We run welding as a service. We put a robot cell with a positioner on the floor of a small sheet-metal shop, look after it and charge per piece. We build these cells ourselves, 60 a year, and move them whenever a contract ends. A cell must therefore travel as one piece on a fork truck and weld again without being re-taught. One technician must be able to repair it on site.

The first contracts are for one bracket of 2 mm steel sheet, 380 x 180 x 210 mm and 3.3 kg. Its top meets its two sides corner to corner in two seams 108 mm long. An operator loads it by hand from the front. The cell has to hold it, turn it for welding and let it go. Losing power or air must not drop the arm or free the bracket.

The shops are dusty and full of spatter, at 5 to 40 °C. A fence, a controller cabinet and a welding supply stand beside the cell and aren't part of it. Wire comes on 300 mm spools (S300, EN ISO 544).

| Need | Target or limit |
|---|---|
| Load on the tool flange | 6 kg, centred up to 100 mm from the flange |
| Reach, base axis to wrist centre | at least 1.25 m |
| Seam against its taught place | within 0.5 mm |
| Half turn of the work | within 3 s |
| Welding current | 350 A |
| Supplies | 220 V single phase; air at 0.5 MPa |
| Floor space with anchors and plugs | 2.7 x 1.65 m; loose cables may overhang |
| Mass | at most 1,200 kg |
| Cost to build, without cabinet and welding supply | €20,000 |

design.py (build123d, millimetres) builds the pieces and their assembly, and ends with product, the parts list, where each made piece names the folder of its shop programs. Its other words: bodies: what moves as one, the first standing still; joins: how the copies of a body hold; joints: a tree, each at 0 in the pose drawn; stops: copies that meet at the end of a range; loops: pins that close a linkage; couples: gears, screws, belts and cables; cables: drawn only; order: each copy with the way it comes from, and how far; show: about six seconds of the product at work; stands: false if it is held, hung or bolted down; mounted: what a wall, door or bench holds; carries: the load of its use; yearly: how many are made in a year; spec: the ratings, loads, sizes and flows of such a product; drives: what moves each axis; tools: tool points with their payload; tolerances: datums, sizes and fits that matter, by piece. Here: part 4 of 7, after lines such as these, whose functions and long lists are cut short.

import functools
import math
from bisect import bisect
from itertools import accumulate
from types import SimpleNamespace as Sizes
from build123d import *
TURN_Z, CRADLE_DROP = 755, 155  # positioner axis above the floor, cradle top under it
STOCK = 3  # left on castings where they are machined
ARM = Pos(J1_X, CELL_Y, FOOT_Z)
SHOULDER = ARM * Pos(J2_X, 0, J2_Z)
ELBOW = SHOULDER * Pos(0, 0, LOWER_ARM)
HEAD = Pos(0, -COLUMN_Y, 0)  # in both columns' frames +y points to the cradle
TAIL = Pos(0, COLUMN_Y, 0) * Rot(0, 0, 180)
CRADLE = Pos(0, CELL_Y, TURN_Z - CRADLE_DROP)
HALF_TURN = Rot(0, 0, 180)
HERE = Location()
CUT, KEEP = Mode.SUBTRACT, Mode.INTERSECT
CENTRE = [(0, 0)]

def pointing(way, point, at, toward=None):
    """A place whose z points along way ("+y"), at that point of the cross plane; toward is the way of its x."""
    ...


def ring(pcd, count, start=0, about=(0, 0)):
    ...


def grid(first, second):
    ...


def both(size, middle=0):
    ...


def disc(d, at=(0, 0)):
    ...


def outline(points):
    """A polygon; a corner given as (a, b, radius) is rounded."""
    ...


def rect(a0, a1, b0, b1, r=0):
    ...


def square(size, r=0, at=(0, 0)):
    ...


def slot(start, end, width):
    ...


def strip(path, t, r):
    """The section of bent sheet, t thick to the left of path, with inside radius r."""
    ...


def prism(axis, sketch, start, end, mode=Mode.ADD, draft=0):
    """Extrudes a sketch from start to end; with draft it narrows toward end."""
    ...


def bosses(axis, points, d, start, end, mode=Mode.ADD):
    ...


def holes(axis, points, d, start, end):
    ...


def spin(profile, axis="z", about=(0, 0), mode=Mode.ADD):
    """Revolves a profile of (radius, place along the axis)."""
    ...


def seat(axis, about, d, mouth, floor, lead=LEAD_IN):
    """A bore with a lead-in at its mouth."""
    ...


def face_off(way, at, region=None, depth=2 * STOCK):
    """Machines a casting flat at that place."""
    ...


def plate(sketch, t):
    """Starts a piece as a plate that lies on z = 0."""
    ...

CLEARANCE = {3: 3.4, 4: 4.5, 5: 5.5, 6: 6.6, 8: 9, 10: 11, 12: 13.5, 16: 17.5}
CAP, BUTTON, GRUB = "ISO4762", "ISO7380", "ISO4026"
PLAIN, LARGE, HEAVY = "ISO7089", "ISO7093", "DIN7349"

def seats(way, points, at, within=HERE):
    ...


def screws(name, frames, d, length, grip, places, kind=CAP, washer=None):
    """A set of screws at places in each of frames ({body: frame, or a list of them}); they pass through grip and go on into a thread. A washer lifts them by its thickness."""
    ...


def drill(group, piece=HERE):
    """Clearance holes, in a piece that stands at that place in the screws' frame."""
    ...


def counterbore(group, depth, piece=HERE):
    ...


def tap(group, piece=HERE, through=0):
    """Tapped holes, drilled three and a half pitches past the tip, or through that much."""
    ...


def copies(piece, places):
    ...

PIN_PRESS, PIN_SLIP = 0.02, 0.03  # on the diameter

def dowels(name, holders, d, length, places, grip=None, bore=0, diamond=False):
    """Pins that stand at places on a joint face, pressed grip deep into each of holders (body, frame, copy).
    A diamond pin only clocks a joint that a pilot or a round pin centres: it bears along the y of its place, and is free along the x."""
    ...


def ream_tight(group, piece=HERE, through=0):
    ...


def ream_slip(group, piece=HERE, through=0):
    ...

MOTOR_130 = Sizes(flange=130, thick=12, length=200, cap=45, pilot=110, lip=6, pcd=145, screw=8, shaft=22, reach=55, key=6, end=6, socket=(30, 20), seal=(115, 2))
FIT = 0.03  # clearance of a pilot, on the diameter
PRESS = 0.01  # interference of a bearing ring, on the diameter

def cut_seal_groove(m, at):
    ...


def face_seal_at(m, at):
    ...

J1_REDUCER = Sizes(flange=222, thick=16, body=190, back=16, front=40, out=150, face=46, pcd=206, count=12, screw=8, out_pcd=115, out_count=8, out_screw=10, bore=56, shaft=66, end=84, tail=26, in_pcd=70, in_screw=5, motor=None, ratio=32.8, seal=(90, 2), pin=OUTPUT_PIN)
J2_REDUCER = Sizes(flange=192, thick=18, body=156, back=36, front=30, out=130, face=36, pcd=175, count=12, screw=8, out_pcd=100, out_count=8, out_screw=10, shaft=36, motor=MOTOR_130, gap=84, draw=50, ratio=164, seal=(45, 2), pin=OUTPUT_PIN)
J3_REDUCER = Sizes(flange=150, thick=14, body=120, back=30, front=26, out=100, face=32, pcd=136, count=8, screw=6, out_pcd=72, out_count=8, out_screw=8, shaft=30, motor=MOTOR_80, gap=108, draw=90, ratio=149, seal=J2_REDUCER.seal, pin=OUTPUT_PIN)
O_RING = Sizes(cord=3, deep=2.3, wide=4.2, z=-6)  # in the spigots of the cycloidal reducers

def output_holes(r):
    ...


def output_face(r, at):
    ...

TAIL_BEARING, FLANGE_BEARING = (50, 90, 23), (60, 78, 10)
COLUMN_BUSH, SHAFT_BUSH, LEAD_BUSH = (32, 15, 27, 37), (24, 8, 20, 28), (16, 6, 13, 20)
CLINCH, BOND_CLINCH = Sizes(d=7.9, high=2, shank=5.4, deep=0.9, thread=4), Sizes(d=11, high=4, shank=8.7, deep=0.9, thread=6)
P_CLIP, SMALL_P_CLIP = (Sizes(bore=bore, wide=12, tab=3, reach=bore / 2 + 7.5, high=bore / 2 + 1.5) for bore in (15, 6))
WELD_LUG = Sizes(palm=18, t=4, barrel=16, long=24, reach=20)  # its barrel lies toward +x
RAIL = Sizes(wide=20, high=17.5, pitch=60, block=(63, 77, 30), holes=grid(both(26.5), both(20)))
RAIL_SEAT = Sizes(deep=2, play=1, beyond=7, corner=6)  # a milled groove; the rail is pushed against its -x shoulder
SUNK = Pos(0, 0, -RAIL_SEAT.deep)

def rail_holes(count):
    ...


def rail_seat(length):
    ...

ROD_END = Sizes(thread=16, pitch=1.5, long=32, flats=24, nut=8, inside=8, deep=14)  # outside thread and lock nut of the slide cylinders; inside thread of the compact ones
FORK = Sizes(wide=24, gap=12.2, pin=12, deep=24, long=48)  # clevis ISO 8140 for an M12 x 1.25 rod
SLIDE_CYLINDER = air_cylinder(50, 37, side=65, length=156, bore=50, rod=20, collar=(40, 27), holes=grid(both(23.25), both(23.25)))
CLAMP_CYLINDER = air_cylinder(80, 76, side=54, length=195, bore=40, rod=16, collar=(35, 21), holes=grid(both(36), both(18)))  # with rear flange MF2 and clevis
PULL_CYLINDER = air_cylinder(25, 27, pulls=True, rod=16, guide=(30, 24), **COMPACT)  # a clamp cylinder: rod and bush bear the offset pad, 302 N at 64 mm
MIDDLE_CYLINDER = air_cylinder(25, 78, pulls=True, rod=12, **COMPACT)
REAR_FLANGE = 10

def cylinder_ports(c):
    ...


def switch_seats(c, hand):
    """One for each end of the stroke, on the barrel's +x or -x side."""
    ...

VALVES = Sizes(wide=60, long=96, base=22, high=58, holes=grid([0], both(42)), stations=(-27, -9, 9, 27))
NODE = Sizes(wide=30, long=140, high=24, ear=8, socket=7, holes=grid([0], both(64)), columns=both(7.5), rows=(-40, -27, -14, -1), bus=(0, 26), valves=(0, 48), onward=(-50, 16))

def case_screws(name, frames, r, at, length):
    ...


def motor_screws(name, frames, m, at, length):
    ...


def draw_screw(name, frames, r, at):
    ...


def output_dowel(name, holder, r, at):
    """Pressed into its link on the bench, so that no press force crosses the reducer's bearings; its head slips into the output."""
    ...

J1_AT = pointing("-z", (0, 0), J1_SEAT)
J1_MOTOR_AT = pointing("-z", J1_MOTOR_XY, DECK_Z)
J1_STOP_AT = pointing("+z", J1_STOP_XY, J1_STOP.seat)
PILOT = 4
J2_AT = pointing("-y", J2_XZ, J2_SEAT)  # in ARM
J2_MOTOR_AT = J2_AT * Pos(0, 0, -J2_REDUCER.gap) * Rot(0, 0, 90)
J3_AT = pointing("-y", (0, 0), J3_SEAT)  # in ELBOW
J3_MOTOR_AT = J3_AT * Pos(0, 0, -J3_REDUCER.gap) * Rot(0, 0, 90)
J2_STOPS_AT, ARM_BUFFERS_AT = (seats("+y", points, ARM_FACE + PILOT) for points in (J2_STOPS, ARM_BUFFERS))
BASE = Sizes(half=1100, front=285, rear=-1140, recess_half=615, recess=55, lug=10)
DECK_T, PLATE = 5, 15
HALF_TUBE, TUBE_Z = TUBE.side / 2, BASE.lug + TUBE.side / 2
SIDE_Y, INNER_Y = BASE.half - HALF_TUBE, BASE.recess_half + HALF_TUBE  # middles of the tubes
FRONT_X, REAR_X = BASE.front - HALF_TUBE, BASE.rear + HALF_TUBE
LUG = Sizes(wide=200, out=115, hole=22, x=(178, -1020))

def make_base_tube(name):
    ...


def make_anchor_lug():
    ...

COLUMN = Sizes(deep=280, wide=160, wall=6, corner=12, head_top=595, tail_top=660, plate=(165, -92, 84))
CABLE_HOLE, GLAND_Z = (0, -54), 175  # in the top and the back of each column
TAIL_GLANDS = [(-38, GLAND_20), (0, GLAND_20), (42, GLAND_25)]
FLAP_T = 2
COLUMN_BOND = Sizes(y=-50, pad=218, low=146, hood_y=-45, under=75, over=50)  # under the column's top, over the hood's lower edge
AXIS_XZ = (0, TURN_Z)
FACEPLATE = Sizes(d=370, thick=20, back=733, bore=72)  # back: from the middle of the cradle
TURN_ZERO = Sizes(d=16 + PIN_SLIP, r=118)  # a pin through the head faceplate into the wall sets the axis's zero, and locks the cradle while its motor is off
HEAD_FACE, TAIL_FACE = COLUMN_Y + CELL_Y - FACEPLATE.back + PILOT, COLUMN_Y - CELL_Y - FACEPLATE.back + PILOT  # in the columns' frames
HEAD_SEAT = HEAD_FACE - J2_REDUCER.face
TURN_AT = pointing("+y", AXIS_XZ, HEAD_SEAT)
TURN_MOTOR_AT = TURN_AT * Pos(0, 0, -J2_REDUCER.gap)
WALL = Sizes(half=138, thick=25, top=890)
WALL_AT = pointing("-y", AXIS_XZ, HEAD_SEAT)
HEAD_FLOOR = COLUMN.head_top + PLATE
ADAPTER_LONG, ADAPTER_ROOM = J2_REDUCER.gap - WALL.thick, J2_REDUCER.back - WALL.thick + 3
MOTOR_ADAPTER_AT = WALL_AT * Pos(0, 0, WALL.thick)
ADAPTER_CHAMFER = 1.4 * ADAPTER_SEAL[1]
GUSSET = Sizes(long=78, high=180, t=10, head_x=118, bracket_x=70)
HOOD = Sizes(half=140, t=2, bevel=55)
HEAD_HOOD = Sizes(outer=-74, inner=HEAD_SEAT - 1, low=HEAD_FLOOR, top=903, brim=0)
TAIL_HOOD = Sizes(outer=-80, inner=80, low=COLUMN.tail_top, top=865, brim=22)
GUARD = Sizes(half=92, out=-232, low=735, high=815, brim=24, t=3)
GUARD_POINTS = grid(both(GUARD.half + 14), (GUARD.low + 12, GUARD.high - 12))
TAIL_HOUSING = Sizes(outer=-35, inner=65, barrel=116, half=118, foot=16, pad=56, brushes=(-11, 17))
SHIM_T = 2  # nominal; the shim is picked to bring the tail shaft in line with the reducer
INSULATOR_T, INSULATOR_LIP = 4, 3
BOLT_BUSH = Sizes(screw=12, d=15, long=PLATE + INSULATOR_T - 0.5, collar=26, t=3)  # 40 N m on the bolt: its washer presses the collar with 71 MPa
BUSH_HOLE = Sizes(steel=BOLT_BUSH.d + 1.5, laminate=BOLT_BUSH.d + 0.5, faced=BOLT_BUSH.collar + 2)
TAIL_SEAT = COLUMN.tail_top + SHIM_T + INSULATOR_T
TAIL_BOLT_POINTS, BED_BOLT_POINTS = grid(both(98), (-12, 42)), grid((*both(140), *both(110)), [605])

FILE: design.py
TAIL_BUSHES_AT, BED_BUSHES_AT = seats("+z", TAIL_BOLT_POINTS, TAIL_SEAT + PLATE), seats("+z", BED_BOLT_POINTS, INSULATOR_T + PLATE)
TAIL_SHAFT_AT = pointing("+y", AXIS_XZ, 0)
TAIL_CAP_T, TAIL_FLANGE_T, TAIL_BORE = 8, 20, SHAFT_BUSH[0]
TAIL_FLOAT = 2  # the one self-aligning bearing slides so far each way in its seat; the reducer alone holds the cradle lengthwise
TAIL_BEARING_Y = TAIL_HOUSING.inner - TAIL_FLOAT - TAIL_BEARING[2]
SLIP_RING = Sizes(d=70, bore=48, nose=58, step=4, flange=8, gap=0.1)  # gap: to the bearing, so that the flange always bears
TAIL_SHAFT_END = TAIL_HOUSING.outer + SLIP_RING.flange
TAIL_RIM = J2_REDUCER.out - 0.08  # takes the same faceplate as the reducer
BRUSH = Sizes(wide=32, thick=20, wall=3, flange=4, ears=grid(both(25), [0]), high=16, stud=12)  # two carry 350 A at 27 A/cm2
BRUSH_PLATE_T = 15  # the live screws of the holders end blind in it
BRUSH_PLATE_AT = Pos(0, 0, TURN_Z + TAIL_HOUSING.pad)
BRUSHES_AT = [BRUSH_PLATE_AT * Pos(0, y, BRUSH_PLATE_T) for y in TAIL_HOUSING.brushes]
BRUSH_ENDS = (TAIL_HOUSING.brushes[0] - BRUSH.thick / 2 - BRUSH.wall, TAIL_HOUSING.brushes[1] + BRUSH.thick / 2 + BRUSH.wall)
BRUSH_WINDOW = rect(*both(30), BRUSH_ENDS[0] - 4, BRUSH_ENDS[1] + 4, 10)  # in the housing, with air all round the holders
SHAFT_LUGS_AT = [TAIL_SHAFT_AT * Pos(0, side * 25, TAIL_FACE) * Rot(0, 0, -25 * side) for side in (1, -1)]
ENDS = [CRADLE, CRADLE * HALF_TURN]  # the +y end of each
FACEPLATE_AT = pointing("-y", (0, CRADLE_DROP), FACEPLATE.back)
HEAD_FACEPLATE_AT = HEAD.inverse() * ENDS[1] * FACEPLATE_AT
BRACKET = Sizes(half=160, back=665, front=570, top=230)
BRACKET_FLOOR = INSULATOR_T + PLATE
SPACER = Sizes(x=110, wide=40, high=130, long=FACEPLATE.back - FACEPLATE.thick - BRACKET.back)
JACK = Sizes(side=30, t=15, gap=3, screw=10, length=30, off=18, z=190)  # off: from the faceplate
JACK_Y = FACEPLATE.back - FACEPLATE.thick - JACK.off
JACKS_AT = [at for s, out in ((1, "+x"), (-1, "-x")) for at in (pointing("+z", (s * SPACER.x, JACK_Y), CRADLE_DROP + SPACER.high / 2, "+y"), pointing(out, (JACK_Y, JACK.z), s * (SPACER.x + SPACER.wide / 2)))]
BRACKET_WALL_AT = pointing("-y", (0, 0), BRACKET.back)
BED = Sizes(t=15, waist=115, shoulder=575)
CHANNEL = Sizes(high=80, wide=43, wall=6, back=88, half=650)
NAMEPLATE_AT = pointing("+x", (0, -BED.t - CHANNEL.high / 2), CHANNEL.back)

HEAD_BOLTS = screws("Headstock bolt", {"frame": HEAD}, 10, 30, PLATE, seats("+z", grid(both(152), (-54, 62)), HEAD_FLOOR))
TURN_CASE_SCREWS = case_screws("Positioner case screw", {"frame": HEAD}, J2_REDUCER, TURN_AT, 30)
TURN_MOTOR_SCREWS = motor_screws("Positioner motor screw", {"frame": HEAD}, MOTOR_130, TURN_MOTOR_AT, 25)
TURN_DRAW_SCREW = draw_screw("Positioner draw screw", {"positioner rotor": HEAD}, J2_REDUCER, TURN_AT)
MOTOR_ADAPTER_SCREWS = screws("Motor adapter screw", {"frame": HEAD}, 8, 70, ADAPTER_LONG, seats("+z", ring(J2_REDUCER.pcd, 6), ADAPTER_LONG, MOTOR_ADAPTER_AT))
TURN_PLUG = screws("Positioner grease plug", {"frame": HEAD}, 10, 10, 0, seats("+y", [(0, ADAPTER_LONG / 2)], J2_REDUCER.flange / 2, MOTOR_ADAPTER_AT), GRUB)
TURN_OUTLET = screws("Faceplate grease plug", {"cradle": HEAD}, 10, 10, 0, seats("+z", CENTRE, FACEPLATE.thick, HEAD_FACEPLATE_AT), GRUB)
HEAD_HOOD_SCREWS = screws("Head hood screw", {"frame": HEAD}, 5, 10, HOOD.t, [s for way, x in (("+x", HOOD.half), ("-x", -HOOD.half)) for s in seats(way, grid([HEAD_SEAT - WALL.thick / 2], (654, 848)), x)], BUTTON)
GUARD_SCREWS = screws("Guard screw", {"frame": HEAD}, CLINCH.thread, 8, GUARD.t, seats("-y", GUARD_POINTS, HEAD_HOOD.outer - GUARD.t))
TAIL_BOLTS = screws("Tailstock bolt", {"frame": TAIL}, BOLT_BUSH.screw, 40, BOLT_BUSH.t + PLATE + INSULATOR_T + SHIM_T, [at * Pos(0, 0, BOLT_BUSH.t) for at in TAIL_BUSHES_AT], washer=PLAIN)
TAIL_CAP_SCREWS = screws("Tail cap screw", {"cradle": TAIL}, 5, 25, TAIL_CAP_T + SLIP_RING.flange, seats("-z", ring(37, 6), TAIL_HOUSING.outer - TAIL_CAP_T, TAIL_SHAFT_AT))
TAIL_HOOD_SCREWS = screws("Tail hood screw", {"frame": TAIL}, 6, 12, HOOD.t, seats("+z", grid(both(HOOD.half + 13), both(58)), COLUMN.tail_top + HOOD.t), BUTTON)
FACEPLATE_SCREWS = screws("Faceplate screw", {"cradle": ENDS}, 10, 30, FACEPLATE.thick - PILOT, seats("+z", output_holes(J2_REDUCER), FACEPLATE.thick, FACEPLATE_AT))
BRACKET_BOLTS = screws("Bracket bolt", {"cradle": ENDS}, 12, 80, PLATE + SPACER.long, seats("-y", grid(both(SPACER.x), both(50, CRADLE_DROP)), BRACKET.back - PLATE))
JACK_SCREWS = screws("Jack screw", {"cradle": ENDS}, JACK.screw, JACK.length, JACK.length - JACK.gap - JACK.t, [at * Pos(0, 0, JACK.length) for at in JACKS_AT])
BED_BOLTS = screws("Cradle bolt", {"cradle": ENDS}, BOLT_BUSH.screw, 40, BOLT_BUSH.t + BRACKET_FLOOR, [at * Pos(0, 0, BOLT_BUSH.t) for at in BED_BUSHES_AT], washer=PLAIN)
NAMEPLATE_SCREWS = screws("Nameplate screw", {"cradle": CRADLE}, 4, 8, FLAP_T, seats("+z", grid(both(96), both(24)), FLAP_T, NAMEPLATE_AT), BUTTON)
BRUSH_PLATE_SCREWS = screws("Brush plate screw", {"frame": TAIL}, 5, 25, BRUSH_PLATE_T, seats("+z", grid(both(40), BRUSH_ENDS), BRUSH_PLATE_T, BRUSH_PLATE_AT))
BRUSH_SCREWS = screws("Brush screw", {"frame": TAIL}, 5, 12, BRUSH.flange, [s for at in BRUSHES_AT for s in seats("+z", BRUSH.ears, BRUSH.flange, at)])
SHAFT_LUG_SCREWS = screws("Shaft lug screw", {"cradle": TAIL}, 8, 16, WELD_LUG.t, [at * Pos(0, 0, WELD_LUG.t) for at in SHAFT_LUGS_AT])
HEAD_DOWELS = dowels("Headstock dowel", [("frame", HEAD, "Head column top-1")], 10, 24, seats("+z", grid(both(152), [4]), COLUMN.head_top))
TURN_DOWEL = output_dowel("Positioner dowel", ("cradle", HEAD, "Head faceplate-1"), J2_REDUCER, TURN_AT)
BRACKET_DOWELS = dowels("Bracket dowel", [("cradle", ENDS[0], "Faceplate-1"), ("cradle", ENDS[1], "Head faceplate-1")], 10, 80, seats("-y", grid(both(SPACER.x), [CRADLE_DROP]), FACEPLATE.back - FACEPLATE.thick), grip=18)
BED_DOWEL_POINTS = grid(both(125), [630])
BED_DOWELS = dowels("Cradle dowel", [("cradle", end, "Cradle plate-1") for end in ENDS], 10, 28, seats("+z", BED_DOWEL_POINTS, 0), grip=12)


def column_top(*groups, top):
    half, outer, inner = COLUMN.plate
    plate(rect(*both(half), outer, inner, 5), PLATE)
    holes("z", [CABLE_HOLE], COLUMN_BUSH[0], 0, PLATE)
    for group in groups:
        tap(group, Pos(0, 0, top - PLATE), PLATE)


def make_head_column_top():
    with BuildPart() as top:
        column_top(HEAD_BOLTS, top=COLUMN.head_top)
        ream_tight(HEAD_DOWELS, Pos(0, 0, COLUMN.head_top - PLATE), PLATE)
    return top.part


def make_tail_column_top():
    with BuildPart() as top:
        column_top(TAIL_BOLTS, TAIL_HOOD_SCREWS, top=COLUMN.tail_top)
    return top.part


def make_headstock_base():
    with BuildPart() as base:
        plate(rect(*both(COLUMN.plate[0]), -82, HEAD_SEAT + 8, 5), PLATE)
        holes("z", [CABLE_HOLE], COLUMN_BUSH[0], 0, PLATE)
        drill(HEAD_BOLTS, Pos(0, 0, COLUMN.head_top))
        ream_slip(HEAD_DOWELS, Pos(0, 0, COLUMN.head_top), PLATE)
    return base.part


def make_headstock_wall():
    with BuildPart() as wall:
        plate(rect(*both(WALL.half), HEAD_FLOOR - TURN_Z, WALL.top - TURN_Z), WALL.thick)
        seat("z", (0, 0), J2_REDUCER.body, 0, WALL.thick)
        for group in (TURN_CASE_SCREWS, MOTOR_ADAPTER_SCREWS, HEAD_HOOD_SCREWS):
            tap(group, WALL_AT)
        holes("z", [(0, TURN_ZERO.r)], TURN_ZERO.d, 0, WALL.thick)
    return wall.part


def make_gusset():
    with BuildPart() as gusset:
        plate(outline([(12, 0), (GUSSET.long, 0), (GUSSET.long, 14), (14, GUSSET.high), (0, GUSSET.high), (0, 12)]), GUSSET.t)
    return gusset.part


def make_motor_adapter():
    with BuildPart() as adapter:
        spin([(0, 0), (J2_REDUCER.flange / 2, 0), (J2_REDUCER.flange / 2, ADAPTER_LONG - 1), (J2_REDUCER.flange / 2 - 1, ADAPTER_LONG), (0, ADAPTER_LONG)])
        seat("z", (0, 0), J2_REDUCER.body, 0, ADAPTER_ROOM, ADAPTER_CHAMFER)  # centres on the reducer's spigot
        seat("z", (0, 0), MOTOR_130.pilot, ADAPTER_LONG, 0)
        cut_seal_groove(MOTOR_130, MOTOR_ADAPTER_AT.inverse() * TURN_MOTOR_AT)
        tap(TURN_PLUG, MOTOR_ADAPTER_AT, (J2_REDUCER.flange - MOTOR_130.pilot) / 2)
        drill(MOTOR_ADAPTER_SCREWS, MOTOR_ADAPTER_AT)
        tap(TURN_MOTOR_SCREWS, MOTOR_ADAPTER_AT)
    return adapter.part


def hood_shell(h):
    """One blank: the end face, with bevel and top folded from its upper edge and a cheek from each side."""
    t, half, knee = HOOD.t, HOOD.half, h.top - HOOD.bevel
    prism("x", strip([(h.inner, h.top), (h.outer + HOOD.bevel, h.top), (h.outer, knee), (h.outer, knee - 4)], t, t), *both(half - t - 0.5))
    prism("y", rect(*both(half - 2 * t), knee - 8, knee - 4), h.outer, h.outer + t)
    prism("z", strip([(-half, h.outer + 3 * t), (-half, h.outer), (half, h.outer), (half, h.outer + 3 * t)], t, t), h.low + (3 * t if h.brim else 0), knee - 8)
    cheek = outline([(h.outer + 3 * t, h.low + (3 * t if h.brim else 0)), (h.inner, h.low + (3 * t if h.brim else 0)), (h.inner, h.top), (h.outer + HOOD.bevel, h.top), (h.outer + 3 * t, knee + 3 * t)])
    for x in (-half, half - t):
        prism("x", cheek, x, x + t)
    if h.brim:
        for path in ([(half - t, h.low + 4 * t), (half - t, h.low), (half + h.brim, h.low)], [(-half - h.brim, h.low), (t - half, h.low), (t - half, h.low + 4 * t)]):
            prism("y", strip(path, t, t), h.outer + 6 * t, h.inner)


def make_head_hood():
    with BuildPart() as hood:
        hood_shell(HEAD_HOOD)
        prism("y", square(MOTOR_130.flange + 10, 3, AXIS_XZ) + rect(*both(25), HEAD_FLOOR - 1, TURN_Z), HEAD_HOOD.outer - 1, HEAD_HOOD.outer + 3, CUT)
        drill(HEAD_HOOD_SCREWS)
        holes("y", GUARD_POINTS, CLINCH.shank, HEAD_HOOD.outer, HEAD_HOOD.outer + HOOD.t)
        holes("x", [(COLUMN_BOND.hood_y, HEAD_HOOD.low + COLUMN_BOND.over)], BOND_CLINCH.shank, 0, -HOOD.half)
    return hood.part


def make_tail_hood():
    with BuildPart() as hood:
        hood_shell(TAIL_HOOD)
        drill(TAIL_HOOD_SCREWS)
        holes("x", [(COLUMN_BOND.hood_y, TAIL_HOOD.low + COLUMN_BOND.over)], BOND_CLINCH.shank, 0, HOOD.half)
    return hood.part


def make_guard_hoop():
    g, root = GUARD, HEAD_HOOD.outer
    with BuildPart() as hoop:
        prism("z", strip([(-g.half - g.brim, root - g.t), (-g.half, root - g.t), (-g.half, g.out), (g.half, g.out), (g.half, root - g.t), (g.half + g.brim, root - g.t)], g.t, g.t), g.low, g.high)
        drill(GUARD_SCREWS)
    return hoop.part


@functools.cache
def tail_housing_body():
    h, low = TAIL_HOUSING, TAIL_SEAT - STOCK - 1
    half = [(h.half, low, 3), (h.half, TAIL_SEAT + h.foot + 2, 5), (h.barrel / 2 - 2, TAIL_SEAT + h.foot + 2, 8), (h.barrel / 2, TURN_Z + h.pad + 4, 14)]
    with BuildPart() as housing:
        for end in (h.outer - STOCK, h.inner + STOCK):
            prism("y", outline(half + [(-x, z, r) for x, z, r in half[::-1]]), (h.outer + h.inner) / 2, end, draft=1)
    return housing.part


@functools.cache
def tail_housing_casting():
    with BuildPart() as housing:
        add(tail_housing_body())
        holes("y", [AXIS_XZ], TAIL_BEARING[1] - 10, TAIL_HOUSING.outer - STOCK, TAIL_HOUSING.inner + STOCK)
    return housing.part


def make_tail_housing():
    h = TAIL_HOUSING
    with BuildPart() as housing:
        add(tail_housing_casting())
        for way, at in (("-z", TAIL_SEAT), ("+z", TURN_Z + h.pad), ("-y", h.outer), ("+y", h.inner)):
            face_off(way, at)
        seat("y", AXIS_XZ, TAIL_BEARING[1] + FIT, h.inner, TAIL_BEARING_Y - TAIL_FLOAT)
        prism("z", BRUSH_WINDOW, TURN_Z, TURN_Z + h.pad, CUT)
        tap(BRUSH_PLATE_SCREWS)
        holes("z", TAIL_BOLT_POINTS, BUSH_HOLE.steel, TAIL_SEAT, TAIL_SEAT + PLATE)
        holes("z", TAIL_BOLT_POINTS, BUSH_HOLE.faced, TAIL_SEAT + PLATE, TAIL_SEAT + PLATE + 5)
    return housing.part


def make_tail_shim():
    h = TAIL_HOUSING
    with BuildPart() as shim:
        plate(rect(*both(h.half), h.outer, h.inner, 3), SHIM_T)
        drill(TAIL_BOLTS, Pos(0, 0, COLUMN.tail_top))
    return shim.part


def make_tail_insulator():
    h = TAIL_HOUSING
    with BuildPart() as insulator:
        plate(rect(*both(h.half + INSULATOR_LIP), h.outer, h.inner + INSULATOR_LIP, 3), INSULATOR_T)
        holes("z", TAIL_BOLT_POINTS, BUSH_HOLE.laminate, 0, INSULATOR_T)
    return insulator.part


SLIP_RING_AT = pointing("+y", AXIS_XZ, TAIL_HOUSING.outer)


def make_slip_ring():
    """The six screws of the cap press its flange on the shaft's end, with contact grease: 1,200 mm2 at 35 MPa, which only grows as the brass warms."""
    s, long = SLIP_RING, TAIL_BEARING_Y - SLIP_RING.gap - TAIL_HOUSING.outer
    with BuildPart() as sleeve:
        spin([(TAIL_BORE / 2, 0), (s.d / 2, 0), (s.d / 2, long - s.step), (s.nose / 2, long - s.step), (s.nose / 2, long), (TAIL_BORE / 2, long)])
        seat("z", (0, 0), s.bore, long, s.flange)
        drill(TAIL_CAP_SCREWS, SLIP_RING_AT)
    return sleeve.part


def make_tail_shaft():
    h, r, rim, end = TAIL_HOUSING, (TAIL_BEARING[0] + PRESS) / 2, TAIL_RIM / 2, TAIL_SHAFT_END
    land, shoulder = (SLIP_RING.bore - FIT) / 2, h.inner - TAIL_FLOAT
    with BuildPart() as shaft:
        spin([(TAIL_BORE / 2, end), (land - 1, end), (land, end + 1), (land, TAIL_BEARING_Y), (r, TAIL_BEARING_Y + 1), (r, shoulder), (r + 4, shoulder), (r + 4, TAIL_FACE - TAIL_FLANGE_T), (rim, TAIL_FACE - TAIL_FLANGE_T), (rim, TAIL_FACE - 0.8), (rim - 0.8, TAIL_FACE), (TAIL_BORE / 2, TAIL_FACE)])
        holes("z", output_holes(J2_REDUCER), FACEPLATE_SCREWS.d, TAIL_FACE, TAIL_FACE - TAIL_FLANGE_T)
        tap(TAIL_CAP_SCREWS, TAIL_SHAFT_AT)
        tap(SHAFT_LUG_SCREWS, TAIL_SHAFT_AT)
    return shaft.part


TAIL_CAP_AT = TAIL_SHAFT_AT * Pos(0, 0, TAIL_HOUSING.outer - TAIL_CAP_T)


def make_tail_cap():
    r = TAIL_BEARING[0] / 2 + 4
    with BuildPart() as cap:
        spin([(TAIL_BORE / 2 + 0.5, 0), (r - 1, 0), (r, 1), (r, TAIL_CAP_T), (TAIL_BORE / 2, TAIL_CAP_T), (TAIL_BORE / 2, 0.5)])
        drill(TAIL_CAP_SCREWS, TAIL_CAP_AT)
    return cap.part


def make_brush_plate():
    """Insulates the brush holders from the housing."""
    with BuildPart() as insulator:
        plate(rect(*both(50), BRUSH_ENDS[0] - 11, BRUSH_ENDS[1] + 11, 4), BRUSH_PLATE_T)
        prism("z", rect(*both(BRUSH.wide / 2 + BRUSH.wall + 0.5), BRUSH_ENDS[0] - 0.5, BRUSH_ENDS[1] + 0.5, 2.5), 0, BRUSH_PLATE_T, CUT)
        drill(BRUSH_PLATE_SCREWS, BRUSH_PLATE_AT)
        tap(BRUSH_SCREWS, BRUSH_PLATE_AT)
    return insulator.part


def make_earth_brush():
    """Holder with its sprung brush, bedded to the ring, and its terminal stud."""
    b, axis = BRUSH, -TAIL_HOUSING.pad - BRUSH_PLATE_T
    with BuildPart() as brush:
        prism("z", rect(*both(b.wide / 2), *both(b.thick / 2)), 0, axis)
        holes("y", [(0, axis)], SLIP_RING.d, *both(b.thick))
        prism("z", rect(*both(b.wide / 2 + b.wall), *both(b.thick / 2 + b.wall), 2), axis + SLIP_RING.d / 2 + 3, b.high)
        plate(rect(*both(30), *both(b.thick / 2), 3), b.flange)
        bosses("z", CENTRE, 10, b.high, b.high + b.stud)
        holes("z", b.ears, CLEARANCE[BRUSH_SCREWS.d], 0, b.flange)
    return brush.part


def faceplate_disc():
    r, t = FACEPLATE.d / 2, FACEPLATE.thick
    spin([(0, 0), (r - 1.5, 0), (r, 1.5), (r, t - 1.5), (r - 1.5, t), (0, t)])
    seat("z", (0, 0), J2_REDUCER.out, 0, PILOT)
    drill(FACEPLATE_SCREWS, FACEPLATE_AT)
    tap(BRACKET_BOLTS, FACEPLATE_AT, t)
    ream_tight(BRACKET_DOWELS, FACEPLATE_AT, t)


def make_faceplate():
    """The tail's: air, cable and the return leads reach the shaft through its bore."""
    with BuildPart() as faceplate:
        faceplate_disc()
        holes("z", CENTRE, FACEPLATE.bore, 0, FACEPLATE.thick)
    return faceplate.part


def make_head_faceplate():
    """Closes the reducer's grease room, on an O-ring."""
    with BuildPart() as faceplate:
        faceplate_disc()
        cut_seal_groove(J2_REDUCER, Pos(0, 0, PILOT))
        tap(TURN_OUTLET, HEAD_FACEPLATE_AT, FACEPLATE.thick)
        ream_tight(TURN_DOWEL, HEAD_FACEPLATE_AT, FACEPLATE.thick)
        holes("z", [(0, TURN_ZERO.r)], TURN_ZERO.d, 0, FACEPLATE.thick)
    return faceplate.part


def make_spacer_bar():
    with BuildPart() as bar:
        prism("z", rect(*both(SPACER.wide / 2), BRACKET.back, BRACKET.back + SPACER.long), *both(SPACER.high / 2, CRADLE_DROP))
        drill(BRACKET_BOLTS, Pos(SPACER.x, 0, 0))
        ream_slip(BRACKET_DOWELS, Pos(SPACER.x, 0, 0))
    return bar.part


def make_jack_block():
    with BuildPart() as block:
        plate(rect(JACK.off - JACK.side, JACK.off, *both(JACK.side / 2)), JACK.t)
        holes("z", CENTRE, JACK.screw, 0, JACK.t)
    return block.part


def make_bracket_foot():
    with BuildPart() as foot:
        plate(rect(*both(BRACKET.half), BRACKET.front, BRACKET.back, 3), PLATE)
        holes("z", BED_BOLT_POINTS, BUSH_HOLE.steel, 0, PLATE)
        ream_slip(BED_DOWELS, through=PLATE)
    return foot.part


def make_bracket_insulator():
    with BuildPart() as insulator:
        plate(rect(*both(BRACKET.half), BRACKET.front - INSULATOR_LIP, BRACKET.back, 3), INSULATOR_T)
        holes("z", BED_BOLT_POINTS, BUSH_HOLE.laminate, 0, INSULATOR_T)
        holes("z", BED_DOWEL_POINTS, CLEARANCE[BED_DOWELS.d], 0, INSULATOR_T)
    return insulator.part


def make_bracket_wall():
    with BuildPart() as wall:
        plate(outline([(-BRACKET.half, BRACKET_FLOOR), (BRACKET.half, BRACKET_FLOOR), (BRACKET.half, BRACKET.top, 5), (-BRACKET.half, BRACKET.top, 5)]), PLATE)
        holes("z", [(0, CRADLE_DROP)], FACEPLATE.bore, 0, PLATE)
        drill(BRACKET_BOLTS, BRACKET_WALL_AT)
        ream_slip(BRACKET_DOWELS, BRACKET_WALL_AT)
    return wall.part


def make_cradle_channel():
    c = CHANNEL
    profile = [(0, 0), (c.wide, 0), (c.wide, c.wall), (c.wall, c.wall), (c.wall, c.high - c.wall), (c.wide, c.high - c.wall), (c.wide, c.high), (0, c.high)]
    with BuildPart() as channel:
        prism("y", outline([(x - c.back, z - c.high - BED.t) for x, z in profile]), *both(c.half))
        tap(NAMEPLATE_SCREWS, HALF_TURN, c.wall)
    return channel.part


def make_nameplate():
    with BuildPart() as sign:
        plate(rect(*both(104), *both(32), 3), FLAP_T)
        drill(NAMEPLATE_SCREWS, NAMEPLATE_AT)
    return sign.part


# ================================================================ fixture, in the frame FIXTURE
FIXTURE = CRADLE * Pos(0, 0, PLATE)
NEST_ENDS = [FIXTURE, FIXTURE * HALF_TURN]
WORK = Sizes(front=85, rear=-95, half=190, low=90, top=300, t=2, windows=(38, 113), window_z=(120, 248), relief=5, root=0.5, seam_end=-28, notch=30)
SLIDE_X, CLAMP_X = 40, -68
SIDES = {1: HERE, -1: HALF_TURN}  # each unit is drawn for +y, about its own middle
SLIDE_AT = {s: Pos(SLIDE_X, 0, 0) * turn for s, turn in SIDES.items()}
CLAMP_AT = {s: Pos(CLAMP_X, 0, 0) * turn for s, turn in SIDES.items()}
BLOCK_TOP = RAIL.block[2] - RAIL_SEAT.deep
SLIDE = Sizes(rail=325, rail_size=(4, 220), block=274, half=42, end=330, web=25, web_top=175, axis=115, jaw_top=284, anchor=545, anchor_half=38, foot=490)
WEB_END = SLIDE.anchor - SLIDE_CYLINDER.length - SLIDE_CYLINDER.out - ROD_END.nut
SLIDE_TOP = BLOCK_TOP + PLATE
SLIDE_RAIL_AT, SLIDE_BLOCK_AT = (Pos(0, y, 0) * SUNK for y in (SLIDE.rail, SLIDE.block))
WEB_HOLES = Sizes(d=9, points=grid([263], (72, 105)))  # for pads that suit other work
JAW_STRIP = Sizes(x=12, wide=25, t=8, low=95)  # well behind the work's bend, so that it brings the side home on the nest
JAW_FACE = WORK.half + JAW_STRIP.t
JAW_BACK = JAW_FACE + PLATE
SLIDE_CYLINDER_AT = pointing("-y", (0, SLIDE.axis), SLIDE.anchor - SLIDE_CYLINDER.length)
SLIDE_WEB_AT = pointing("+x", (0, 0), -SLIDE.web / 2)
ANCHOR_AT = pointing("-y", (0, 0), SLIDE.anchor + PLATE)
PULL_Y, PULL_Z = JAW_BACK + PULL_CYLINDER.side / 2, 224
PULL_AT = {s: pointing("+x", (s * PULL_Y, PULL_Z), WORK.front - PULL_CYLINDER.out) * Rot(0, 0, -90 * s) for s in SIDES}  # the ports look outward
JAW_AT = {s: pointing("-y", (SLIDE_X - 10, 0), s * (JAW_FACE + PLATE / 2) + PLATE / 2) for s in SIDES}
JAW_STRIP_AT = {s: Pos(JAW_STRIP.x, 0, 0) * turn for s, turn in SIDES.items()}
PAD_AT = {1: pointing("+x", (0, 0), WORK.front), -1: pointing("+x", (0, 0), WORK.front + PLATE) * Rot(0, 180, 0)}
MIDDLE = Sizes(rail=55, rail_size=(2, 120), y=45, block=46.5, axis=MIDDLE_CYLINDER.side / 2 - RAIL_SEAT.deep, post_top=208, post_half=35)
MIDDLE_AT = pointing("+x", (0, MIDDLE.axis), WORK.front - MIDDLE_CYLINDER.out)
POST_AT = pointing("+x", (0, 0), WORK.front)
MIDDLE_RAILS = [Pos(MIDDLE.rail, y, 0) * Rot(0, 0, 90) * SUNK for y in both(MIDDLE.y)]
MIDDLE_BLOCKS = [Pos(MIDDLE.block, y, 0) * Rot(0, 0, 90) * SUNK for y in both(MIDDLE.y)]
MIDDLE_FRONT = WORK.front - MIDDLE_CYLINDER.out
# Milled in one set-up: a groove for each rail, and a pocket for the middle cylinder
FIXTURE_SEATS = [Pos(0, 0, RAIL_SEAT.deep) * at * rail_seat(size[1]) for places, size in (([at * SLIDE_RAIL_AT for at in SLIDE_AT.values()], SLIDE.rail_size), (MIDDLE_RAILS, MIDDLE.rail_size)) for at in places]
FIXTURE_SEATS.append(rect(MIDDLE_FRONT - MIDDLE_CYLINDER.length - RAIL_SEAT.beyond, MIDDLE_FRONT + RAIL_SEAT.beyond, *both(MIDDLE_CYLINDER.side / 2 + RAIL_SEAT.play), RAIL_SEAT.corner))
LINK = Sizes(y=315, rod=372, low=300, high=360, foot=12, t=6, plate=10, eye=17, post=(215, 330), rest=(250, 275))
CLAMP_CYLINDER_AT = Pos(0, LINK.rod, LINK.high - CLAMP_CYLINDER.out)
CHECK_VALVE_AT = CLAMP_CYLINDER_AT * pointing("+y", cylinder_ports(CLAMP_CYLINDER)[1][::2], CLAMP_CYLINDER.side / 2)
CLAMP_PLATE_AT = pointing("+x", (0, 0), -LINK.plate / 2)
LINKS_AT = [pointing("+x", (LINK.y, LINK.low), x) for x in (0.5 - FORK.wide / 2, FORK.wide / 2 - 0.5 - LINK.t)]
PIN_YZ = {"post": (LINK.y, LINK.low), "lever": (LINK.y, LINK.high), "rod": (LINK.rod, LINK.high)}
CLAMP_PIN = Sizes(long=FORK.wide + 1, screw=6)
PRESS_BAR = Sizes(half=20, y=(45, 205), t=12, strip=10)
PRESS_BAR_TOP = WORK.top + PRESS_BAR.strip + PRESS_BAR.t
NEST = Sizes(x=(CLAMP_X - PLATE / 2, WORK.front - WORK.t - PLATE), foot=12, foot_y=140, inset=(1, 4), arch=(86, 62), play=0.3, rail=20, rail_z=107, fin=10, fin_y=100)
NEST_HALF = WORK.half - WORK.t - NEST.play
CONTACT = Sizes(side=30, edge=3, x=(-92, 80.5), grip=20)
CONTACT_Y, CONTACT_Z = NEST_HALF - CONTACT.side / 2, WORK.top - WORK.t - CONTACT.side / 2
CONTACTS_AT = [Pos(0, s * CONTACT_Y, CONTACT_Z) for s in SIDES]
CONTACT_LUG_AT = pointing("-x", (0, 0), CONTACT.x[0]) * Rot(0, 0, 90)  # its barrel hangs down
VALVES_AT = [Pos(CLAMP_X, y, 0) for y in both(490)]
NODE_X, NODE_Y = -20, 482
NODES_AT = {s: Pos(NODE_X, s * NODE_Y, 0) * turn for s, turn in SIDES.items()}
# Clips on the cradle: along the rear edge for air line and bus; on the nest's back and the tail clamp's post for the return leads; small ones for the middle switches' leads
EDGE_CLIPS_AT = [pointing("+z", (-107, y), 0, "-x") for y in (185, 0, -185)]
NEST_CLIPS_AT = [pointing("-x", point, NEST.x[0], loop) for point, loop in (((-145, 150), "-y"), ((-80, 77), "-z"), ((110, 77), "-z"))]
POST_CLIP_POINTS = grid([265], (190, 95))
POST_CLIPS_AT = [pointing("-x", point, CLAMP_X - LINK.plate / 2, "-z") for point in POST_CLIP_POINTS]
CRADLE_CLIPS_AT = EDGE_CLIPS_AT + NEST_CLIPS_AT + POST_CLIPS_AT
SMALL_CLIPS_AT = [pointing("+z", (-2.5, y), 0, "-x") for y in (195, 350)]
SLIDE_BODIES = {1: "tail slide", -1: "head slide"}
PULL_BODIES = {1: "tail pull clamp", -1: "head pull clamp"}
BOTH_SLIDES, BOTH_CLAMPS = [FIXTURE * at for at in SLIDE_AT.values()], [FIXTURE * at for at in CLAMP_AT.values()]

SWITCHES_AT = {  # two on each cylinder; those of the tail side come first
    "Slide": [SLIDE_AT[s] * SLIDE_CYLINDER_AT * at for s in SIDES for at in switch_seats(SLIDE_CYLINDER, -s)],
    "Pull": [PULL_AT[s] * at for s in SIDES for at in switch_seats(PULL_CYLINDER, s)],
    "Clamp": [CLAMP_AT[s] * CLAMP_CYLINDER_AT * at for s in SIDES for at in switch_seats(CLAMP_CYLINDER, s)],
    "Middle": [MIDDLE_AT * at for at in switch_seats(MIDDLE_CYLINDER, 1)],
}

FIXTURE_BOLTS = screws("Fixture bolt", {"cradle": CRADLE}, 10, 30, PLATE, seats("+z", grid(both(100), (*both(100), *both(425))), PLATE))
SLIDE_RAIL_SCREWS = screws("Slide rail screw", {"cradle": BOTH_SLIDES}, 5, 20, 9, seats("+z", rail_holes(SLIDE.rail_size[0]), 9, SLIDE_RAIL_AT))
SLIDE_SCREWS = screws("Slide screw", {SLIDE_BODIES[s]: FIXTURE * SLIDE_AT[s] for s in SIDES}, 6, 25, PLATE, seats("+z", RAIL.holes, RAIL.block[2] + PLATE, SLIDE_BLOCK_AT))
ANCHOR_SCREWS = screws("Anchor screw", {"cradle": BOTH_SLIDES}, 10, 25, LINK.foot, seats("+z", grid(both(26), [SLIDE.foot + 16]), LINK.foot))
SLIDE_CYLINDER_SCREWS = screws("Slide cylinder screw", {"cradle": BOTH_SLIDES}, 8, 25, PLATE, seats("-z", SLIDE_CYLINDER.holes, -SLIDE_CYLINDER.length - PLATE, SLIDE_CYLINDER_AT))
PULL_SCREWS = screws("Pull cylinder screw", {SLIDE_BODIES[s]: FIXTURE * PULL_AT[s] for s in SIDES}, 5, 55, PULL_CYLINDER.side, seats("+y", PULL_CYLINDER.holes, PULL_CYLINDER.side / 2))
PAD_SCREWS = screws("Pull pad screw", {PULL_BODIES[s]: FIXTURE * PULL_AT[s] for s in SIDES}, ROD_END.inside, 25, PLATE, seats("+z", CENTRE, PULL_CYLINDER.out + PLATE))
MIDDLE_RAIL_SCREWS = screws("Middle rail screw", {"cradle": FIXTURE}, 5, 20, 9, [s for at in MIDDLE_RAILS for s in seats("+z", rail_holes(MIDDLE.rail_size[0]), 9, at)])
CARRIAGE_SCREWS = screws("Carriage screw", {"middle slide": FIXTURE}, 6, 25, PLATE, [s for at in MIDDLE_BLOCKS for s in seats("+z", RAIL.holes, RAIL.block[2] + PLATE, at)])
MIDDLE_SCREWS = screws("Middle cylinder screw", {"cradle": FIXTURE}, 5, 55, MIDDLE_CYLINDER.side, seats("+y", MIDDLE_CYLINDER.holes, MIDDLE_CYLINDER.side / 2, MIDDLE_AT))
POST_SCREW = screws("Post screw", {"middle slide": FIXTURE}, ROD_END.inside, 25, PLATE, seats("+z", CENTRE, MIDDLE_CYLINDER.out + PLATE, MIDDLE_AT))
CLAMP_FOOT_SCREWS = screws("Clamp foot screw", {"cradle": BOTH_CLAMPS}, 8, 25, LINK.foot, seats("+z", grid(both(25), (232, 312)), LINK.foot))
CLAMP_CYLINDER_SCREWS = screws("Clamp cylinder screw", {"cradle": BOTH_CLAMPS}, 8, 20, REAR_FLANGE, seats("+z", CLAMP_CYLINDER.holes, REAR_FLANGE - CLAMP_CYLINDER.length, CLAMP_CYLINDER_AT))
NEST_SCREWS = screws("Nest screw", {"cradle": NEST_ENDS}, 8, 25, NEST.foot, seats("+z", grid(both(30), [NEST.foot_y]), NEST.foot))
VALVE_SCREWS = screws("Valve block screw", {"cradle": FIXTURE}, 5, 30, VALVES.base, [s for at in VALVES_AT for s in seats("+z", VALVES.holes, VALVES.base, at)])
NODE_SCREWS = screws("Bus node screw", {"cradle": FIXTURE}, 5, 16, NODE.ear, [s for at in NODES_AT.values() for s in seats("+z", NODE.holes, NODE.ear, at)])
CRADLE_CLIP_SCREWS = screws("Cradle clip screw", {"cradle": FIXTURE}, 5, 12, P_CLIP.tab, [at * Pos(0, 0, P_CLIP.tab) for at in CRADLE_CLIPS_AT])
SMALL_CLIP_SCREWS = screws("Small clip screw", {"cradle": FIXTURE}, 5, 12, SMALL_P_CLIP.tab, [at * Pos(0, 0, SMALL_P_CLIP.tab) for at in SMALL_CLIPS_AT])
ANCHOR_BLANKS = screws("Anchor blanking screw", {"cradle": FIXTURE}, 5, 10, 0, seats("+x", grid(both(SLIDE.anchor + PLATE / 2), (59, 113)), SLIDE_X + SLIDE.anchor_half))  # in the holes for a spatter guard
PIN_FRAMES = {f"{hand} clamp {body}": [at * Pos(0, *PIN_YZ[eye]) for eye in eyes] for hand, at in zip(("tail", "head"), BOTH_CLAMPS) for body, eyes in (("links", ("post", "lever")), ("lever", ["rod"]))}
PIN_SCREWS = screws("Clamp pin screw", PIN_FRAMES, CLAMP_PIN.screw, 10, 0, [pointing(way, (0, 0), x) for way, x in zip(("-x", "+x"), both(CLAMP_PIN.long / 2))], washer=LARGE)
BOTH_CONTACTS = [FIXTURE * at for at in CONTACTS_AT]
CONTACT_SCREWS = screws("Contact bar screw", {"cradle": BOTH_CONTACTS}, 5, 30, CONTACT.grip, seats("+z", [(CLAMP_X, 0), (NEST.x[1] + 5.5, 0)], CONTACT.grip - CONTACT.side / 2))
CONTACT_LUG_SCREWS = screws("Contact lug screw", {"cradle": BOTH_CONTACTS}, 8, 14, WELD_LUG.t, seats("+z", CENTRE, WELD_LUG.t, CONTACT_LUG_AT))
JAW_STRIP_SCREWS = screws("Jaw strip screw", {SLIDE_BODIES[s]: FIXTURE * JAW_STRIP_AT[s] for s in SIDES}, 5, 20, PLATE, seats("+y", grid([0], (120, 266)), JAW_BACK))
PRESS_STRIP_SCREWS = screws("Press strip screw", {"tail clamp lever": BOTH_CLAMPS[0], "head clamp lever": BOTH_CLAMPS[1]}, 5, 20, PRESS_BAR.t, seats("+z", grid(both(14), (60, 198)), PRESS_BAR_TOP))
FIXTURE_DOWELS = dowels("Fixture dowel", [("cradle", CRADLE, "Cradle plate-1")], 10, 24, seats("+z", grid([100], both(520)), 0))
NEST_DOWELS = dowels("Nest dowel", [("cradle", end, "Fixture plate-1") for end in NEST_ENDS], 10, 24, seats("+z", [(0, NEST.foot_y)], 0))


def make_cradle_plate():
    """Its top is milled flat from end to end, once the channels are welded on."""
    half = [(BRACKET.half, -BRACKET.back), (BRACKET.half, -BED.shoulder), (BED.waist, 30 - BED.shoulder), (BED.waist, BED.shoulder - 30), (BRACKET.half, BED.shoulder), (BRACKET.half, BRACKET.back)]
    with BuildPart() as bed:
        prism("z", outline(half + [(-x, y) for x, y in half[::-1]]), -BED.t, 0)
        tap(FIXTURE_BOLTS, through=BED.t)
        for turn in SIDES.values():
            tap(BED_BOLTS, turn, BED.t)
            ream_tight(BED_DOWELS, turn, BED.t)
        ream_tight(FIXTURE_DOWELS, through=BED.t)
    return bed.part


def make_fixture_plate():
    with BuildPart() as bed:
        prism("z", rect(*both(BED.waist), *both(BRACKET.front - INSULATOR_LIP - 1)), -PLATE, 0)
        for pocket in FIXTURE_SEATS:
            prism("z", pocket, 0, -RAIL_SEAT.deep, CUT)
        drill(FIXTURE_BOLTS, Pos(0, 0, PLATE))
        ream_slip(FIXTURE_DOWELS, Pos(0, 0, PLATE), PLATE)
        for turn in SIDES.values():
            ream_tight(NEST_DOWELS, turn, PLATE)
        for groups, frames in (((NEST_SCREWS,), SIDES.values()), ((SLIDE_RAIL_SCREWS, ANCHOR_SCREWS), SLIDE_AT.values()), ((CLAMP_FOOT_SCREWS,), CLAMP_AT.values()), ((MIDDLE_RAIL_SCREWS, MIDDLE_SCREWS, VALVE_SCREWS, NODE_SCREWS, CRADLE_CLIP_SCREWS, SMALL_CLIP_SCREWS), [HERE])):
            for group, frame in grid(groups, list(frames)):
                tap(group, frame.inverse(), PLATE)
    return bed.part


def make_slide_plate():
    with BuildPart() as base:
        plate(rect(*both(SLIDE.half), JAW_FACE, SLIDE.end, 3), PLATE)
        drill(SLIDE_SCREWS, Pos(0, 0, BLOCK_TOP))
    return base.part


def make_slide_web():
    with BuildPart() as web:
        plate(rect(JAW_BACK, WEB_END, SLIDE_TOP, SLIDE.web_top), SLIDE.web)
        holes("x", [(SLIDE.axis, SLIDE.web / 2)], ROD_END.thread, WEB_END, WEB_END - ROD_END.long)  # for the rod
        holes("z", WEB_HOLES.points, WEB_HOLES.d, 0, SLIDE.web)
    return web.part


def make_jaw(side):
    """Ends under the seam, out of the nozzle's way."""
    with BuildPart() as jaw:
        plate(outline([(-32, SLIDE_TOP), (50, SLIDE_TOP), (50, SLIDE.jaw_top - 24), (10, SLIDE.jaw_top), (-46, SLIDE.jaw_top, 5), (-46, 185), (-32, 165)]), PLATE)
        tap(PULL_SCREWS, PULL_AT[side].inverse() * JAW_AT[side], PLATE)
        drill(JAW_STRIP_SCREWS, JAW_STRIP_AT[side].inverse() * JAW_AT[side])
    return jaw.part


def make_jaw_strip():
    with BuildPart() as facing:
        prism("z", rect(*both(JAW_STRIP.wide / 2), WORK.half, JAW_FACE), JAW_STRIP.low, SLIDE.jaw_top)
        tap(JAW_STRIP_SCREWS, through=JAW_STRIP.t)
    return facing.part


def make_anchor_foot():
    with BuildPart() as foot:
        plate(rect(*both(SLIDE.half), SLIDE.foot, SLIDE.anchor + PLATE + 6, 3), LINK.foot)
        drill(ANCHOR_SCREWS)
    return foot.part


def make_anchor_wall():
    half, top = SLIDE.anchor_half, SLIDE.axis + 42
    with BuildPart() as wall:
        plate(outline([(-half, LINK.foot), (half, LINK.foot), (half, top, 5), (-half, top, 5)]), PLATE)
        holes("z", [(0, SLIDE.axis)], SLIDE_CYLINDER.collar[0] + 2, 0, PLATE)  # with room to set the cylinder in line with the rail
        drill(SLIDE_CYLINDER_SCREWS, ANCHOR_AT)
        for at in SLIDE_AT.values():
            tap(ANCHOR_BLANKS, at * ANCHOR_AT)
    return wall.part


def make_pull_pad():
    with BuildPart() as pad:
        plate(outline([(160, 125, 3), (186, 125, 3), (186, PULL_Z - 12, 4), (PULL_Y + 14, PULL_Z - 12, 4), (PULL_Y + 14, PULL_Z + 12, 4), (186, PULL_Z + 12, 4), (186, PULL_Z + 22, 3), (160, PULL_Z + 22, 3)]), PLATE)
        holes("z", [(PULL_Y, PULL_Z)], CLEARANCE[PAD_SCREWS.d], 0, PLATE)
    return pad.part


def make_carriage():
    """Its underside is faced after the post is welded on, so that both blocks lie in one plane."""
    with BuildPart() as carriage:
        plate(rect(MIDDLE.block - 38, WORK.front, *both(MIDDLE.y + 35)), PLATE)
        drill(CARRIAGE_SCREWS, Pos(0, 0, BLOCK_TOP))
    return carriage.part


def make_middle_post():
    half = [(12, 8), (12, BLOCK_TOP), (MIDDLE.post_half, BLOCK_TOP), (MIDDLE.post_half, MIDDLE.post_top, 4)]
    with BuildPart() as post:
        plate(outline(half + [(-p[0], *p[1:]) for p in half[::-1]]), PLATE)
        prism("z", rect(*both(14), 94, 184, 10), 0, PLATE, CUT)
        holes("z", grid(both(25), (150, 190)), CLEARANCE[6], 0, PLATE)  # for pads that suit other work
        drill(POST_SCREW, POST_AT)
    return post.part


def make_clamp_foot():
    with BuildPart() as foot:
        plate(rect(*both(46), LINK.post[0] - 8, LINK.rod + 38, 3), LINK.foot)
        drill(CLAMP_FOOT_SCREWS)
        tap(CLAMP_CYLINDER_SCREWS, through=LINK.foot)
    return foot.part


def make_clamp_post():
    """Its rest stops the lever 1 mm further on, when there is no work."""
    (inner, outer), (near, far), top, rest = LINK.post, LINK.rest, LINK.low + 15, LINK.high - LINK.eye - 1
    with BuildPart() as post:
        plate(outline([(inner, LINK.foot), (outer, LINK.foot), (outer, top, 14), (far, top), (far, rest, 2), (near, rest, 2), (near, top), (inner, top, 4)]), LINK.plate)
        holes("z", [PIN_YZ["post"]], FORK.pin + PIN_SLIP, 0, LINK.plate)
        holes("z", POST_CLIP_POINTS, CRADLE_CLIP_SCREWS.d, 0, LINK.plate)
    return post.part


def make_clamp_lever():
    (low, high), end = both(LINK.eye, LINK.high), LINK.rod + LINK.eye
    with BuildPart() as lever:
        plate(outline([(122, PRESS_BAR_TOP), (190, PRESS_BAR_TOP), (205, low), (end, low, 16), (end, high, 16), (122, high, 4)]), LINK.plate)
        holes("z", [PIN_YZ["lever"]], FORK.pin + PIN_SLIP, 0, LINK.plate)
        holes("z", [PIN_YZ["rod"]], FORK.pin - PIN_PRESS, 0, LINK.plate)
    return lever.part


def make_press_bar():
    with BuildPart() as bar:
        prism("y", rect(*both(PRESS_BAR.half), WORK.top + PRESS_BAR.strip, PRESS_BAR_TOP), *PRESS_BAR.y)
        drill(PRESS_STRIP_SCREWS)
    return bar.part


def make_press_strip():
    """Holds the work's top on a contact bar, behind the end of the seam."""
    with BuildPart() as facing:
        prism("y", rect(*both(PRESS_BAR.half), WORK.top, WORK.top + PRESS_BAR.strip), *PRESS_BAR.y)
        tap(PRESS_STRIP_SCREWS, through=PRESS_BAR.strip)
    return facing.part


def make_clamp_link():
    eyes = [(0, 0), (0, LINK.high - LINK.low)]
    with BuildPart() as link:
        plate(slot(*eyes, 28), LINK.t)
        holes("z", eyes, FORK.pin - PIN_PRESS, 0, LINK.t)
    return link.part


NEST_PLATES_AT = [pointing("+x", (0, 0), x) for x in NEST.x]


def make_nest_plate(k):
    """Rear (0) and front (1) carry the contact bars. The front one bears the work's face, with a rib behind the middle post, and keeps clear of its bends."""
    half, top, (arch, rise) = WORK.half - WORK.t - NEST.inset[k], WORK.top - WORK.t - NEST.inset[k], NEST.arch
    ledge, step, window = CONTACT_Z - CONTACT.side / 2, NEST_HALF - CONTACT.side - 1, WORK.windows[1] + 20
    side = [(arch, rise, 10), (arch, NEST.foot), (half - 12, NEST.foot), (half, WORK.low - 10), (half, ledge), (step, ledge), (step, top)]
    with BuildPart() as nest:
        plate(outline(side + [(-p[0], *p[1:]) for p in side[::-1]]), PLATE)
        for ends in [(s * WORK.windows[0], s * window) for s in SIDES] if k else [both(window)]:
            prism("z", rect(*ends, WORK.low, top - 35, 15), 0, PLATE, CUT)
        for at in CONTACTS_AT:
            tap(CONTACT_SCREWS, at.inverse() * NEST_PLATES_AT[k])
        tap(CRADLE_CLIP_SCREWS, NEST_PLATES_AT[k], PLATE)
    return nest.part


def make_contact_bar():
    """Bare copper under a seam: the work's top rests on it from end to end, and it takes the welding current and backs the weld."""
    with BuildPart() as bar:
        prism("x", square(CONTACT.side, CONTACT.edge), *CONTACT.x)
        drill(CONTACT_SCREWS)
        counterbore(CONTACT_SCREWS, CONTACT.side - CONTACT.grip)
        tap(CONTACT_LUG_SCREWS)
    return bar.part


def make_nest_rail():
    """Bears the foot of the work's side against the jaw."""
    with BuildPart() as rail:
        prism("x", disc(NEST.rail), NEST.x[0] + PLATE, NEST.x[1])
    return rail.part


def make_nest_fin():
    """Rises behind the work's open rear, so that work which is turned round can't go down."""
    root, front, back, low, high = NEST.x[0], WORK.rear - 3, WORK.rear - 19, WORK.top - 34, WORK.top + 20
    with BuildPart() as fin:
        plate(outline([(root, low), (back, low, 4), (back, high, 3), (front - 6, high), (front, WORK.top), (front, WORK.top - 6), (root, WORK.top - 6)]), NEST.fin)
    return fin.part


def make_nest_foot():
    with BuildPart() as foot:
        prism("x", rect(*both(20, NEST.foot_y), 0, NEST.foot), *both(92))
        drill(NEST_SCREWS)
        ream_slip(NEST_DOWELS, through=NEST.foot)
    return foot.part


def make_workpiece():
    """A sheet bracket with two windows. Its top and its sides meet corner to corner from the bend's relief back to seam_end, and the robot welds these two seams."""
    w, edge = WORK, WORK.t + WORK.root
    with BuildPart() as work:
        prism("z", strip([(w.rear, -w.half), (w.front, -w.half), (w.front, w.half), (w.rear, w.half)], w.t, w.t), w.low, w.top - edge)
        prism("y", rect(w.front - w.relief, w.front, w.top - w.relief, w.top), *both(w.half), CUT)
        prism("y", outline([(w.rear, w.top - edge), (w.seam_end, w.top - edge), (w.seam_end - w.notch / 3, w.top - w.notch), (w.rear, w.top - w.notch)]), *both(w.half), CUT)
        prism("y", strip([(w.front, w.top - 2 * w.relief), (w.front, w.top), (w.rear, w.top)], w.t, w.t), *both(w.half - w.relief))
        prism("z", rect(w.rear, w.front - w.relief, *both(w.half - edge)), w.top - w.t, w.top)
        holes("z", [(35, 75), (35, 130)], 36, w.top - w.t, w.top)
        for side in SIDES:
            prism("x", rect(*sorted(side * y for y in w.windows), *w.window_z, 8), w.front - 2 * w.t, w.front + w.t, CUT)
    return work.part


# ================================================================ assembly
def gussets(frame, x, y, z):
    return [frame * Plane((a + GUSSET.t / 2, y, z), x_dir=(0, -1, 0), z_dir=(-1, 0, 0)).location for a in both(x)]


def on_deck(frames, z):
    return [frame * Pos(0, 0, z) for frame in frames]


ALONG_Y, OVER = Rot(0, 0, 90), Rot(180, 0, 0)
MIDDLE_X = (FRONT_X + REAR_X) / 2
WING_Y = (SIDE_Y + INNER_Y) / 2
COLUMNS = [HEAD, TAIL]
J2_DRIVES = [ARM * J2_AT, HEAD * TURN_AT]  # shoulder and positioner share motor and reducer
J2_MOTORS = [ARM * J2_MOTOR_AT, HEAD * TURN_MOTOR_AT]
PULL_CYLINDERS = [FIXTURE * at for at in PULL_AT.values()]
GROOVE = Pos(0, 0, O_RING.z)
MOTORS_80 = [ARM * J1_MOTOR_AT, ELBOW * J3_MOTOR_AT]
TAIL_GLANDS_AT = [TAIL * pointing("+x", (y, GLAND_Z), COLUMN.deep / 2) for y, _ in TAIL_GLANDS]
BUFFERS = [SHOULDER * at for at in ARM_BUFFERS_AT]
STOPS = [ARM * J1_STOP_AT, *(SHOULDER * at for at in J2_STOPS_AT)]
JACKS = [end * at for end in ENDS for at in JACKS_AT]
OUTPUT_SEALS = [face_seal_at(r, output_face(r, at)) for r, at in ((J1_REDUCER, ARM * J1_AT), (J2_REDUCER, J2_DRIVES[0]), (J3_REDUCER, ELBOW * J3_AT), (J2_REDUCER, J2_DRIVES[1]))]

if __name__ == "__main__":
    assembly = Compound(children=[
        # base
        *copies(make_anchor_lug(), [Pos(x, 0, 0) * turn * Pos(0, -BASE.half, 0) for x in LUG.x for turn in SIDES.values()]),  # Anchor lug
        *copies(make_base_tube("Side rail"), [Pos(MIDDLE_X, 0, TUBE_Z) * turn * Pos(0, SIDE_Y, 0) for turn in SIDES.values()]),  # Side rail
